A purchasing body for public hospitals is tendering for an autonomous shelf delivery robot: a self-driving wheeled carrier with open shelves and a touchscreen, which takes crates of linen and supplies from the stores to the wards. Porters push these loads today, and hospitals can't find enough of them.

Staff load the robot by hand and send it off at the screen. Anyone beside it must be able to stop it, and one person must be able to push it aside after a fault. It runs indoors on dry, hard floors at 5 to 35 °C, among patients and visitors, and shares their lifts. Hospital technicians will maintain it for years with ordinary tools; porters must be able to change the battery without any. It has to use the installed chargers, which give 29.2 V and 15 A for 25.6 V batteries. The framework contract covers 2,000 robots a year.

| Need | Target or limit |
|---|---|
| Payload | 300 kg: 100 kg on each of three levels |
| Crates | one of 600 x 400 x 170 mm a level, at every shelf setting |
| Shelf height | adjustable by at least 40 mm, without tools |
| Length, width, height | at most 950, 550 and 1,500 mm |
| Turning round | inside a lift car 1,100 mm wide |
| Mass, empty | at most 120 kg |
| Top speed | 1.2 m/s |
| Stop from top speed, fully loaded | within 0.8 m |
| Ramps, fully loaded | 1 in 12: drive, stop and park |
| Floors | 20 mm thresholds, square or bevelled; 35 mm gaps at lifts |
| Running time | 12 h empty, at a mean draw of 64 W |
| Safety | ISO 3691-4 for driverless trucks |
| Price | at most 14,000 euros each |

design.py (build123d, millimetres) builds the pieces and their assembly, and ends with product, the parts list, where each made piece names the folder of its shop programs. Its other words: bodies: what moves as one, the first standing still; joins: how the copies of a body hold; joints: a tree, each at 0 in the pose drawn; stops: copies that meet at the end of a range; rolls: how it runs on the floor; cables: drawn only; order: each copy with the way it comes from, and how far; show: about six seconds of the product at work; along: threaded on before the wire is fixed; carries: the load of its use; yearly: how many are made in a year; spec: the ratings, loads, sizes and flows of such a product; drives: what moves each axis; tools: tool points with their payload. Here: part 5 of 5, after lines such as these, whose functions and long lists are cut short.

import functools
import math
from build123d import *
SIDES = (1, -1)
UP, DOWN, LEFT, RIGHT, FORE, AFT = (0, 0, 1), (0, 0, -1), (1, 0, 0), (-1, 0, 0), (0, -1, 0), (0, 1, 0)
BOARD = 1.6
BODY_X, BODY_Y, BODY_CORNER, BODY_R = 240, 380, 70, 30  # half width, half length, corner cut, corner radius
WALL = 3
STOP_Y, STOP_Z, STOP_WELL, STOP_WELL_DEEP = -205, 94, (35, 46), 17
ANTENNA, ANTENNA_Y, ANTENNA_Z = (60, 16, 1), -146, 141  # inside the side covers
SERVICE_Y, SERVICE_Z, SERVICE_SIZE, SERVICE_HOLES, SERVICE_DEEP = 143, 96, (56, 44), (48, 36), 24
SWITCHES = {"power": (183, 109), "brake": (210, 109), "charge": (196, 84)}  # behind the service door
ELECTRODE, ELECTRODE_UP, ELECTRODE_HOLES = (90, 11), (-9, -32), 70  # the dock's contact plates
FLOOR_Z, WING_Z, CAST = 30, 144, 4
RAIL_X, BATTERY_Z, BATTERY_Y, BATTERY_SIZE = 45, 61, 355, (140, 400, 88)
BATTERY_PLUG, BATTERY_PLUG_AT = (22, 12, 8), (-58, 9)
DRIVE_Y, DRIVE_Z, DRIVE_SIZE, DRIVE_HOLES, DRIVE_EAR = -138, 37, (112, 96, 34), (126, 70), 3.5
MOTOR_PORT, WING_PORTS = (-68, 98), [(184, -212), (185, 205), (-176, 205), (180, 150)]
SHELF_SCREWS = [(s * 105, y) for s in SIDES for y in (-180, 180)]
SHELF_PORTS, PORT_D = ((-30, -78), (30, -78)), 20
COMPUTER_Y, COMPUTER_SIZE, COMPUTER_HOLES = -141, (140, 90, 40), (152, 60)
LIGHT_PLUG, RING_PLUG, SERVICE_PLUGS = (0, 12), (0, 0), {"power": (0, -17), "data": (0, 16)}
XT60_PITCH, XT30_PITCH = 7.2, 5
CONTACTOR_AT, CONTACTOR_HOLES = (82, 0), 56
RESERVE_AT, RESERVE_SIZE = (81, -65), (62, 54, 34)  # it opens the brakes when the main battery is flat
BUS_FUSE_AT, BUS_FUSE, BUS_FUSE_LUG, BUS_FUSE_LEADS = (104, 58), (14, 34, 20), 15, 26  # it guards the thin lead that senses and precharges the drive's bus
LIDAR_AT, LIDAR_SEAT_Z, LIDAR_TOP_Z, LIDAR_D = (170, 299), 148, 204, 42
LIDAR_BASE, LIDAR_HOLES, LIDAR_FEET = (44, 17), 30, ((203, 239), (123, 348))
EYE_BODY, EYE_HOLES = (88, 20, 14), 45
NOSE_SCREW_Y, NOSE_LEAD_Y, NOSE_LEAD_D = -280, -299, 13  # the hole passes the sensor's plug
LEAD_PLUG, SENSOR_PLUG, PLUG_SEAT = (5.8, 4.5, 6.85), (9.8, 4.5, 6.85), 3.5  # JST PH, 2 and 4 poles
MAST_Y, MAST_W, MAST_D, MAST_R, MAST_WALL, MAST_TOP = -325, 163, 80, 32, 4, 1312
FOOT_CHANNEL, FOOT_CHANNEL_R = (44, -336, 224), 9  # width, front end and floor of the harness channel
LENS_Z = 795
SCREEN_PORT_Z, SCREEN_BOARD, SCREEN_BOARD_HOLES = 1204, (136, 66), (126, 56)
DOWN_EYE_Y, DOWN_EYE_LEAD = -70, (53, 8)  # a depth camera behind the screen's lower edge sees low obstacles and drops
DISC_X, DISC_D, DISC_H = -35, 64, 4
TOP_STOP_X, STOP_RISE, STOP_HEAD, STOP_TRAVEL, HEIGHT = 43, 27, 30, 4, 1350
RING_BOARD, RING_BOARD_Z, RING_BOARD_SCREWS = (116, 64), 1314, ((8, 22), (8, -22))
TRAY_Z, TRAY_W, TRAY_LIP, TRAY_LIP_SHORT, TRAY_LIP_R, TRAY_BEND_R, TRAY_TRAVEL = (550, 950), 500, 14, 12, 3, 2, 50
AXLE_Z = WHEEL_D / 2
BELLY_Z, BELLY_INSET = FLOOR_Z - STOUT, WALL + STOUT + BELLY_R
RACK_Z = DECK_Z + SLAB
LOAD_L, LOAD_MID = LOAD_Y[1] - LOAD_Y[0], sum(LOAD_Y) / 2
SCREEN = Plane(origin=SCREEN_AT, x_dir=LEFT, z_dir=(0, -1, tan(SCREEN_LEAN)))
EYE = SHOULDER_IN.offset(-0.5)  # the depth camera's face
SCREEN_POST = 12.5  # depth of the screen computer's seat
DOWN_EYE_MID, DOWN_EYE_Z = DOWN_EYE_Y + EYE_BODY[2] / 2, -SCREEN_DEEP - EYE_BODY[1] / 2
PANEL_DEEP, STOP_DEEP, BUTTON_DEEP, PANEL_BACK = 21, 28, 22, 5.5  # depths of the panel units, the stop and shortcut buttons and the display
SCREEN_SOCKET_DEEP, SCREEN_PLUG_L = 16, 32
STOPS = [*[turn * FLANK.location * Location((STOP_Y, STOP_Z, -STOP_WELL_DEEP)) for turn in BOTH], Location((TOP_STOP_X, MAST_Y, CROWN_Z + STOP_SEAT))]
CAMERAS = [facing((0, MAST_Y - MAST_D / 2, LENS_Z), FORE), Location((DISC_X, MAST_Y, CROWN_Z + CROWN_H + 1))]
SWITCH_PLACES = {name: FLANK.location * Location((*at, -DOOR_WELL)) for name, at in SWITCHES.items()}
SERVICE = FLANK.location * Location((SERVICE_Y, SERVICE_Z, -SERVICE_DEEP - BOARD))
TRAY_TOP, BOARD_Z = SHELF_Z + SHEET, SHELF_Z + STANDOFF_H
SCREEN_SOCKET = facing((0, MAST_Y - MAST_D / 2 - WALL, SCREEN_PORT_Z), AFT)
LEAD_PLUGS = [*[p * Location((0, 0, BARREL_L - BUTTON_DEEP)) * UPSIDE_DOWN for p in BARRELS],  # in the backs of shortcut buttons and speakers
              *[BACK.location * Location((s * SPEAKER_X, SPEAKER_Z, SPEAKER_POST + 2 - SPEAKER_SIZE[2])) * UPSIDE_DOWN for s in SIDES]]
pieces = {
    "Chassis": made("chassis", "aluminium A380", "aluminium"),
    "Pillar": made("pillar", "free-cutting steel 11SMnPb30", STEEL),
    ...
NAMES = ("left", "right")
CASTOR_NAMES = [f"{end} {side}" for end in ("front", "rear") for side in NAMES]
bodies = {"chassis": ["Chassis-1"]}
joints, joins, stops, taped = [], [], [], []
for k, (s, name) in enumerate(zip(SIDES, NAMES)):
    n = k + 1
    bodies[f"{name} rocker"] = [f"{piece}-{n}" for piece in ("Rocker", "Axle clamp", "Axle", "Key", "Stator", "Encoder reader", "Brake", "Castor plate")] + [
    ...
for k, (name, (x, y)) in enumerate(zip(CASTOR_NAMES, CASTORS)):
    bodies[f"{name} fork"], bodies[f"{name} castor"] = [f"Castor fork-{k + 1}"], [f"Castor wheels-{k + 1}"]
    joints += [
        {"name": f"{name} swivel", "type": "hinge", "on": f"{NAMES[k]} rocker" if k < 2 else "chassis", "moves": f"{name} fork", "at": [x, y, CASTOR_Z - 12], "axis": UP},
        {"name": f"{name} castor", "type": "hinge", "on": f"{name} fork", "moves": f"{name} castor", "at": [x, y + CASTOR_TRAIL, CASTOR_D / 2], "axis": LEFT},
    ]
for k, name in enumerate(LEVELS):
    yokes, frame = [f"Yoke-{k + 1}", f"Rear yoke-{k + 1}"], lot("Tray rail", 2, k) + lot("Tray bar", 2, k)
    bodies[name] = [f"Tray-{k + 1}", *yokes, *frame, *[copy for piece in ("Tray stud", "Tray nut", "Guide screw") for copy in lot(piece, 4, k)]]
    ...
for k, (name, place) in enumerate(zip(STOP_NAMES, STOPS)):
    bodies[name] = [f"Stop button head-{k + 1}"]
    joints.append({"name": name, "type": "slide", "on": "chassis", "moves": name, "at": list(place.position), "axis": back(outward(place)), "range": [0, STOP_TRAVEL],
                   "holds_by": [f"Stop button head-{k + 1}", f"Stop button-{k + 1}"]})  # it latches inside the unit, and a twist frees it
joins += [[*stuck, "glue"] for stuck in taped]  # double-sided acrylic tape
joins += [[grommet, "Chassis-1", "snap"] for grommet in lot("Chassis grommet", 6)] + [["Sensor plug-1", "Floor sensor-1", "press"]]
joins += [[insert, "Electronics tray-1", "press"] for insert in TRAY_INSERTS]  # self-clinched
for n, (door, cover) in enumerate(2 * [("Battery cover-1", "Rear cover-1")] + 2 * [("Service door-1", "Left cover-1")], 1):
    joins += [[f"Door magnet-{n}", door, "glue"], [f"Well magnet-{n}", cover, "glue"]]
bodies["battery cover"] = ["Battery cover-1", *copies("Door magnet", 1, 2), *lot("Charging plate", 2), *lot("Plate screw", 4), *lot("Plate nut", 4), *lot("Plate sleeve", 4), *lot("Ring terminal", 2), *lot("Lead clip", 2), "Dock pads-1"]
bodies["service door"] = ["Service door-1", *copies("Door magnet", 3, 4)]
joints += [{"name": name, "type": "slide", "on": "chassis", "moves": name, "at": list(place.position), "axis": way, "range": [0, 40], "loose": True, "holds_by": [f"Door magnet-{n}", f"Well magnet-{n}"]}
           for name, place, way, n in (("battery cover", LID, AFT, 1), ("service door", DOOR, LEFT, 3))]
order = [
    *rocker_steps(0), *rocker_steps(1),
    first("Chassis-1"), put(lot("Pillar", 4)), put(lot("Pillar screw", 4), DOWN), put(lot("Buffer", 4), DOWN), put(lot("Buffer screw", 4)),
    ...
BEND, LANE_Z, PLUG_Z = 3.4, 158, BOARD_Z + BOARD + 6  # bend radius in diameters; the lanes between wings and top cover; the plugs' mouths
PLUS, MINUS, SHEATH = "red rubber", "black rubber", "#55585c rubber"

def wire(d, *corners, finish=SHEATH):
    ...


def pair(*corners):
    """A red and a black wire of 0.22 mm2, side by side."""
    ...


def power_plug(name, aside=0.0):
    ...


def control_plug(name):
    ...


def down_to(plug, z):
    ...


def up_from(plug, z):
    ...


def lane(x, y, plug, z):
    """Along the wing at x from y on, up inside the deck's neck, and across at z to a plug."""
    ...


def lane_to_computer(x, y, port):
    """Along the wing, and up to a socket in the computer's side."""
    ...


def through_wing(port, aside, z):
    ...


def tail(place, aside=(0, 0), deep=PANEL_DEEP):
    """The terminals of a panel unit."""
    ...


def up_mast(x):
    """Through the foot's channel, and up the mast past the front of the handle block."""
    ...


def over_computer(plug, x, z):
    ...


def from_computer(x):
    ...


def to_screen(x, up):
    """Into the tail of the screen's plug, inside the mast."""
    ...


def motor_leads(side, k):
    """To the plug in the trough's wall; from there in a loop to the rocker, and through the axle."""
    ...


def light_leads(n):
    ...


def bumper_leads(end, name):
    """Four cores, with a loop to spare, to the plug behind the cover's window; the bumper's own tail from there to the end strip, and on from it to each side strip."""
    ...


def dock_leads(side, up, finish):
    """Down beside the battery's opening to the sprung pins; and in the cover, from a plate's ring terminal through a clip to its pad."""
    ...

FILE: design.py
def head_leads(k):
    """From the plug of a shortcut button (0, 1) or a speaker (2, 3) to the screen's plug, in a loop long enough to plug it in outside the mast."""
    start = tail(LEAD_PLUGS[k], deep=PLUG_SEAT - LEAD_PLUG[2])
    s, (x, y, z) = math.copysign(1, start.X), start
    if k < 2:
        return pair(start, (s * 58, y, z), (s * 58, y, z + 45), (s * 42, y + 4, z + 45), (s * 42, y + 4, SCREEN_PORT_Z + 2), *to_screen(s * 4.5, 2))
    return pair(start, (x, y - 7, z), (x, y - 7, z - 65), (s * 5, y - 7, z - 65), (s * 5, y - 7, z + 3), *to_screen(s * 1.5, 3))


def antenna_lead(side):
    corners = ((BODY_X - WALL - ANTENNA[2], WING_Z + 3.5), (205, WING_Z + 3.5), (175, 163), (146, 163), (128, COMPUTER_PORT_Z), (COMPUTER_SIZE[0] / 2, COMPUTER_PORT_Z))
    return wire(1.4, *[(side * x, ANTENNA_Y, z) for x, z in corners], finish=MINUS)


def from_battery(aside, low, port, top):
    """Down from the battery's plug, forward under the battery, and up through the electronics tray."""
    x, y = BATTERY_PLUG_AT[0] + aside, BATTERY_Y + BATTERY_PLUG[2] / 2
    return [(x, y, BATTERY_Z + BATTERY_PLUG_AT[1] - BATTERY_PLUG[1] / 2), (x, y, low), (x, PORT_Y + 24, low), (*port, low), (*port, top)]


def socket_lead(side, finish):
    start, port = tail(SWITCH_PLACES["charge"], (2 * side, 0)), through_wing(1, (-3, 2.2 * side), 120)
    return wire(3, start, (port[0][0], start.Y, start.Z), *port, *lane(125 - 1.6 * side, port[0][1], power_plug("socket", side * XT30_PITCH / 2), 204 - 4 * side), finish=finish)


COMPUTER_PORT_Z, CHANNEL_Z, DRIVE_BACK = TRAY_TOP + 26, FOOT_CHANNEL[2] + 5, DRIVE_Y + DRIVE_SIZE[1] / 2
IN_X, OUT_X, PORT_Y = SHELF_PORTS[0][0], *SHELF_PORTS[1]
STUDS = [(CONTACTOR_AT[0] + s * 10, CONTACTOR_AT[1], TRAY_TOP + 35) for s in (-1, 1)]
FUSE_ENDS = [(BUS_FUSE_AT[0], BUS_FUSE_AT[1] + s * BUS_FUSE_LEADS / 2, TRAY_TOP + BUS_FUSE[2]) for s in (-1, 1)]
LIDAR_SIDE = LIDAR_AT[0] - LIDAR_BASE[0] / 2
EYE_END = EYE.from_local_coords((EYE_BODY[0] / 2, 0, -EYE_BODY[2] / 2))
SERVICE_BACK = {name: (SERVICE * Location((*at, -5))).position for name, at in SERVICE_PLUGS.items()}

# Rails
#   25.6 V, 40 A: battery, behind the fuse in its end cap, red and black 6 mm2, to the power board. The branches there have breakers that reset themselves.
#   25.6 V drives, 30 A breaker: power board, red 6 mm2 through the contactor, black direct, to the servo drive, whose chopper takes what a full battery won't.
#     A 2.5 mm2 tail goes from the contactor's load stud to a 1 A fuse, and only from there the thin lead that senses and precharges the bus.
#   29.2 V charge, 15 A: socket, and dock plates by their sprung pins, two 2.5 mm2 wires each, each through its own ideal diode, then a 20 A breaker. An inlet not in use is dead.
#   25.6 V logic, 7.5 A breaker, on by the power switch: converters, stop circuit (0.5 A), service outlet (3 A), control board with lights, brakes, contactor and the drive's logic (2.5 A).
#   25.6 V standby, 1.5 A: the power switch only.
#   25.6 V reserve, 1.5 A: reserve battery, through its own diode, to the brake switch and the brake outputs only, and only while that switch is held. It charges at 0.3 A from the 29.2 V inlets.
#   12 V, 3 A: computer, which feeds both lidars, both cameras, the lower depth camera and the floor sensor by their data cables.
#   12 V, 3 A: screen computer, by the screen's plug; it feeds the display (flat cable), the upper depth camera, both speakers and both shortcut buttons.
#   5 V and 3.3 V, 1 A: made on the control board from the logic rail.
#   The chassis carries no current: 1 megohm drains its static charge to the common return.
# Left and right motor: channels 1 and 2 of the servo drive, three 1.5 mm2 phase wires each, by the motor plug and through the axle.
# Hall sensors with thermistor, and encoder: the drive's inputs, two screened cables a wheel, the same way.
# Left and right brake: the control board's brake outputs, 0.5 A each to open and then pulsed down to 2.5 W, a two-core cable each, the same way. Without current the springs close them. There is no fan.
#   Their cables end in latched JST XA plugs, which fit no other socket of the robot.
# Stop circuit, two channels, stop category 1: three stop buttons (power board), then both bumpers' safety edges, to two self-holding relays on the control board.
#   When either drops, the drive's run input fails and it brakes on its ramp. Each has a second relay that follows it 1.2 to 1.8 s later, without the controller:
#   one cuts the contactor's coil, the other the drive's enable input and its precharge, and either closes the brakes.
#   They also drop if the controller's heartbeat stops or the charging cable is in, and pick up only at a reset from the screen.
#   If the battery cuts out, the drive brakes on the same ramp, and what the motors give back feeds the rails until the robot stands.
# Brake switch: while it is held, it stops the drive and opens the brakes without the controller. It is fed through both channels, so every stop button overrides it.
#   It lies ahead of the bumpers, so the robot can be pushed off whatever presses a safety edge.
#   With a flat battery it works from the reserve battery, or from the charging cable. For everyday pushing the motors assist, with the stop circuit live.
# Four corner lights and the ring: low-side switches of the control board. Single signal and light leads are 0.22 mm2, the cores of sheathed signal cables 0.14.
# Control board: CAN to battery and drive (with the run and enable inputs and the drive's logic supply), USB to the computer.
# Bumpers, floor sensor, speakers and shortcut buttons each have a plug where they part from the robot.
# Two antennas: the computer's radios, outside the metal neck.
cables = [
    *[wire(4.5, *from_battery(s * XT60_PITCH / 2 - 2, 47, (IN_X + s * XT60_PITCH / 2, PORT_Y + 2), 203), *down_to(power_plug("battery", s * XT60_PITCH / 2), 203), finish=finish)
      for s, finish in zip(SIDES, (PLUS, MINUS))],

    wire(4.5, *up_from(power_plug("drive", -XT60_PITCH / 2), 211), (*STUDS[0][:2], 211), STUDS[0], finish=PLUS),
    wire(4.5, STUDS[1], (*STUDS[1][:2], 211), (OUT_X + 3, PORT_Y + 3.5, 211), (OUT_X + 3, PORT_Y + 3.5, 46), (OUT_X + 3, DRIVE_BACK, 46), finish=PLUS),
    wire(4.5, *up_from(power_plug("drive", XT60_PITCH / 2), 200), (OUT_X - 3, PORT_Y + 3.5, 200), (OUT_X - 3, PORT_Y + 3.5, 46), (OUT_X - 3, DRIVE_BACK, 46), finish=MINUS),
    *pair((CONTACTOR_AT[0], CONTACTOR_AT[1] + 21, 182), *down_to(control_plug("contactor"), 182)),
    *pair((RESERVE_AT[0] - RESERVE_SIZE[0] / 2, -50, 178), (power_plug("reserve")[0], -50, 178), *down_to(power_plug("reserve"), 178)),
    wire(3, STUDS[1], (*STUDS[1][:2], 205), (*FUSE_ENDS[0][:2], 205), FUSE_ENDS[0], finish=PLUS),
    wire(1.4, FUSE_ENDS[1], (*FUSE_ENDS[1][:2], 184), *down_to(control_plug("contactor"), 184), finish=PLUS),
    wire(3, *from_battery(7, 41, (IN_X, PORT_Y - 4), 212), *down_to(control_plug("battery"), 212)),
    wire(3.6, (OUT_X, DRIVE_BACK, 58), (OUT_X, PORT_Y - 1.5, 58), (OUT_X, PORT_Y - 1.5, 217), *down_to(control_plug("drive"), 217)),
    wire(1.4, *up_from(power_plug("earth"), 180), (*SHELF_SCREWS[3], 180), (*SHELF_SCREWS[3], TRAY_TOP + 2), finish="green rubber"),
    *[lead for s in SIDES for k in range(6) for lead in motor_leads(s, k)],
    wire(4, *up_from(power_plug("control"), 186), *down_to(control_plug("supply"), 186)),
    wire(3.5, *up_from(power_plug("computer"), COMPUTER_PORT_Z), (power_plug("computer")[0], COMPUTER_Y + 33, COMPUTER_PORT_Z), (-COMPUTER_SIZE[0] / 2, COMPUTER_Y + 33, COMPUTER_PORT_Z)),
    wire(3, (control_plug("computer")[0], COMPUTER_Y + COMPUTER_SIZE[1] / 2, 186), *down_to(control_plug("computer"), 186)),
    wire(4, (LIDAR_SIDE, LIDAR_AT[1], LANE_Z + 1), *lane_to_computer(119.5, LIDAR_AT[1], COMPUTER_Y + 10)),
    wire(4, (-LIDAR_SIDE, -LIDAR_AT[1], LANE_Z + 1), *lane_to_computer(-124, -LIDAR_AT[1], COMPUTER_Y + 10)),
    wire(3.5, EYE_END, EYE_END + (18, 0, 0), *lane_to_computer(120, -303, COMPUTER_Y - 20)),
    wire(3, (0, NOSE_LEAD_Y, BELLY_Z + SENSOR_PLUG[2] - PLUG_SEAT), (0, NOSE_LEAD_Y, LANE_Z + 1), *lane_to_computer(-119.5, NOSE_LEAD_Y, COMPUTER_Y - 20)),
    *[antenna_lead(s) for s in SIDES],
    *[lead for n in (1, 2, 3, 4) for lead in light_leads(n)],
    *bumper_leads(-1, "front bumper"), *bumper_leads(1, "rear bumper"),
    wire(3, tail(STOPS[0], deep=STOP_DEEP), *through_wing(0, (0, 0), STOP_Z), *lane(132, WING_PORTS[0][1], power_plug("left stop"), 200)),
    wire(3, tail(STOPS[1], deep=STOP_DEEP), *through_wing(2, (0, 0), STOP_Z), *lane(-124, -STOP_Y, power_plug("right stop"), 188)),
    *dock_leads(1, ELECTRODE_UP[0], PLUS), *dock_leads(-1, ELECTRODE_UP[1], MINUS), socket_lead(1, PLUS), socket_lead(-1, MINUS),
    *pair(tail(SWITCH_PLACES["power"]), (WING_PORTS[1][0] + 3, *SWITCHES["power"]), *through_wing(1, (3, -1), SWITCHES["power"][1]), *lane(130, WING_PORTS[1][1] - 1, power_plug("power switch"), 194)),
    wire(3, tail(SWITCH_PLACES["brake"]), *through_wing(1, (1, 5), SWITCHES["brake"][1]), *lane(134, SWITCHES["brake"][0], control_plug("brake switch"), 188)),
    wire(3, SERVICE_BACK["power"], (WING_PORTS[3][0] - 3, SERVICE_Y, SERVICE_BACK["power"].Z), *through_wing(3, (-3, 0), 120), *lane(134, WING_PORTS[3][1] - 40, power_plug("service"), 188)),
    wire(3, SERVICE_BACK["data"], (WING_PORTS[3][0] + 3, SERVICE_Y, SERVICE_BACK["data"].Z), *through_wing(3, (3, -3), 132), *lane_to_computer(142, WING_PORTS[3][1] - 40, COMPUTER_Y + 33)),
    wire(3.5, *over_computer(power_plug("head"), -15.5, 209), *up_mast(-15.5), (-3, MAST_Y + 4, 1175), *to_screen(-3, -3)),
    wire(3, *over_computer(power_plug("top stop"), -11, 215), *up_mast(-11), (-24, MAST_Y - 7, 1175), (-24, MAST_Y - 7, 1240), (TOP_STOP_X, MAST_Y, 1270), tail(STOPS[2], deep=STOP_DEEP)),
    *pair(*over_computer(control_plug("ring"), -6, 205), *up_mast(-6), (-15, MAST_Y - 12, 1175), (-15, MAST_Y - 12, 1235), (0, MAST_Y, 1265), (0, MAST_Y, RING_BOARD_Z - 5)),
    wire(3, *from_computer(0), *up_mast(0)[:2], (0, MAST_Y, LENS_Z), tail(CAMERAS[0])),
    wire(4, *from_computer(6), *up_mast(6), (3, MAST_Y + 4, 1175), *to_screen(3, -3)),
    wire(3, *from_computer(11.5), *up_mast(11.5), (24, MAST_Y - 14, 1175), (24, MAST_Y - 14, 1245), (DISC_X, MAST_Y, 1280), tail(CAMERAS[1])),
    *[lead for k in range(len(LEAD_PLUGS)) for lead in head_leads(k)],
    wire(7, tail(SCREEN_SOCKET, deep=SCREEN_SOCKET_DEEP), SCREEN.from_local_coords((0, -15, -6 - SCREEN_POST))),
    wire(2.5, *[SCREEN.from_local_coords(at) for at in ((EYE_BODY[0] / 2, DOWN_EYE_MID, DOWN_EYE_Z), (DOWN_EYE_LEAD[0], DOWN_EYE_MID, DOWN_EYE_Z),
                                                        (DOWN_EYE_LEAD[0], DOWN_EYE_MID, 2 - SCREEN_POST), (DOWN_EYE_LEAD[0], -SCREEN_BOARD[1] / 2, 2 - SCREEN_POST))]),
    wire(0.4, *[SCREEN.from_local_coords((0, y, z)) for y, z in ((-45, -PANEL_BACK), (-45, -PANEL_BACK - 2.2), (-25, -PANEL_BACK - 2.2), (-25, 1 + BOARD - SCREEN_POST))], finish="#c98a2b plastic"),
]

# On ramps, up to 1 in 12, the controller halves the speed and the stop ramp. At top speed the lidars begin a stop 1.3 m ahead; the bumpers are for creeping.
# The load's centre lies at most 90 mm ahead of the trays' middle, on ramps 50; further forward, a stop nods the body onto the rockers' front buffers.
# The small castors take a 20 mm threshold that is bevelled, and a 35 mm gap without stopping in it; they don't climb a square edge of that height.
# The controller crosses gaps 10 degrees askew, so that the castors drop in singly.
TOP_SPEED = 1200  # mm/s
LOADS = [("Rack base-1", RACK_Z), ("Tray-1", TRAY_Z[0]), ("Tray-2", TRAY_Z[1])]
product = {
    "name": "Autonomous shelf delivery robot",
    "yearly": 2000,
    "pieces": pieces,
    "bodies": bodies,
    "joins": joins,
    "joints": joints,
    "stops": stops,
    "drives": [{"joint": f"{name} wheel", "by": [f"Stator-{k + 1}", f"Rotor-{k + 1}"], "rated": 7, "peak": 21, "speed": round(math.degrees(TOP_SPEED / AXLE_Z)), "brake": True}
               for k, name in enumerate(NAMES)],
    "rolls": {"along": FORE, "wheels": [[f"{name} wheel", f"Tread-{k + 1}"] for k, name in enumerate(NAMES)] + [[f"{name} castor", f"Castor wheels-{k + 1}"] for k, name in enumerate(CASTOR_NAMES)]},
    "tools": [{"on": level, "at": [0, LOAD_MID, z], "payload_kg": 100} for level, z in LOADS],
    "carries": [{"on": [level], "newtons": 980} for level, _ in LOADS],
    "cables": cables,
    "order": order,
    "show": [
        {"light": True, "move": {"roll": 900}, "seconds": 2.6},
        {"move": {f"{name} swivel": 180 for name in CASTOR_NAMES}, "seconds": 0.9},
        {"move": {"roll": 0}, "seconds": 2.4},
    ],
    "spec": {"size": [500, 835, HEIGHT], "grams": 103000, "volts": 25.6, "watts": 64, "run_hours": 12},
}
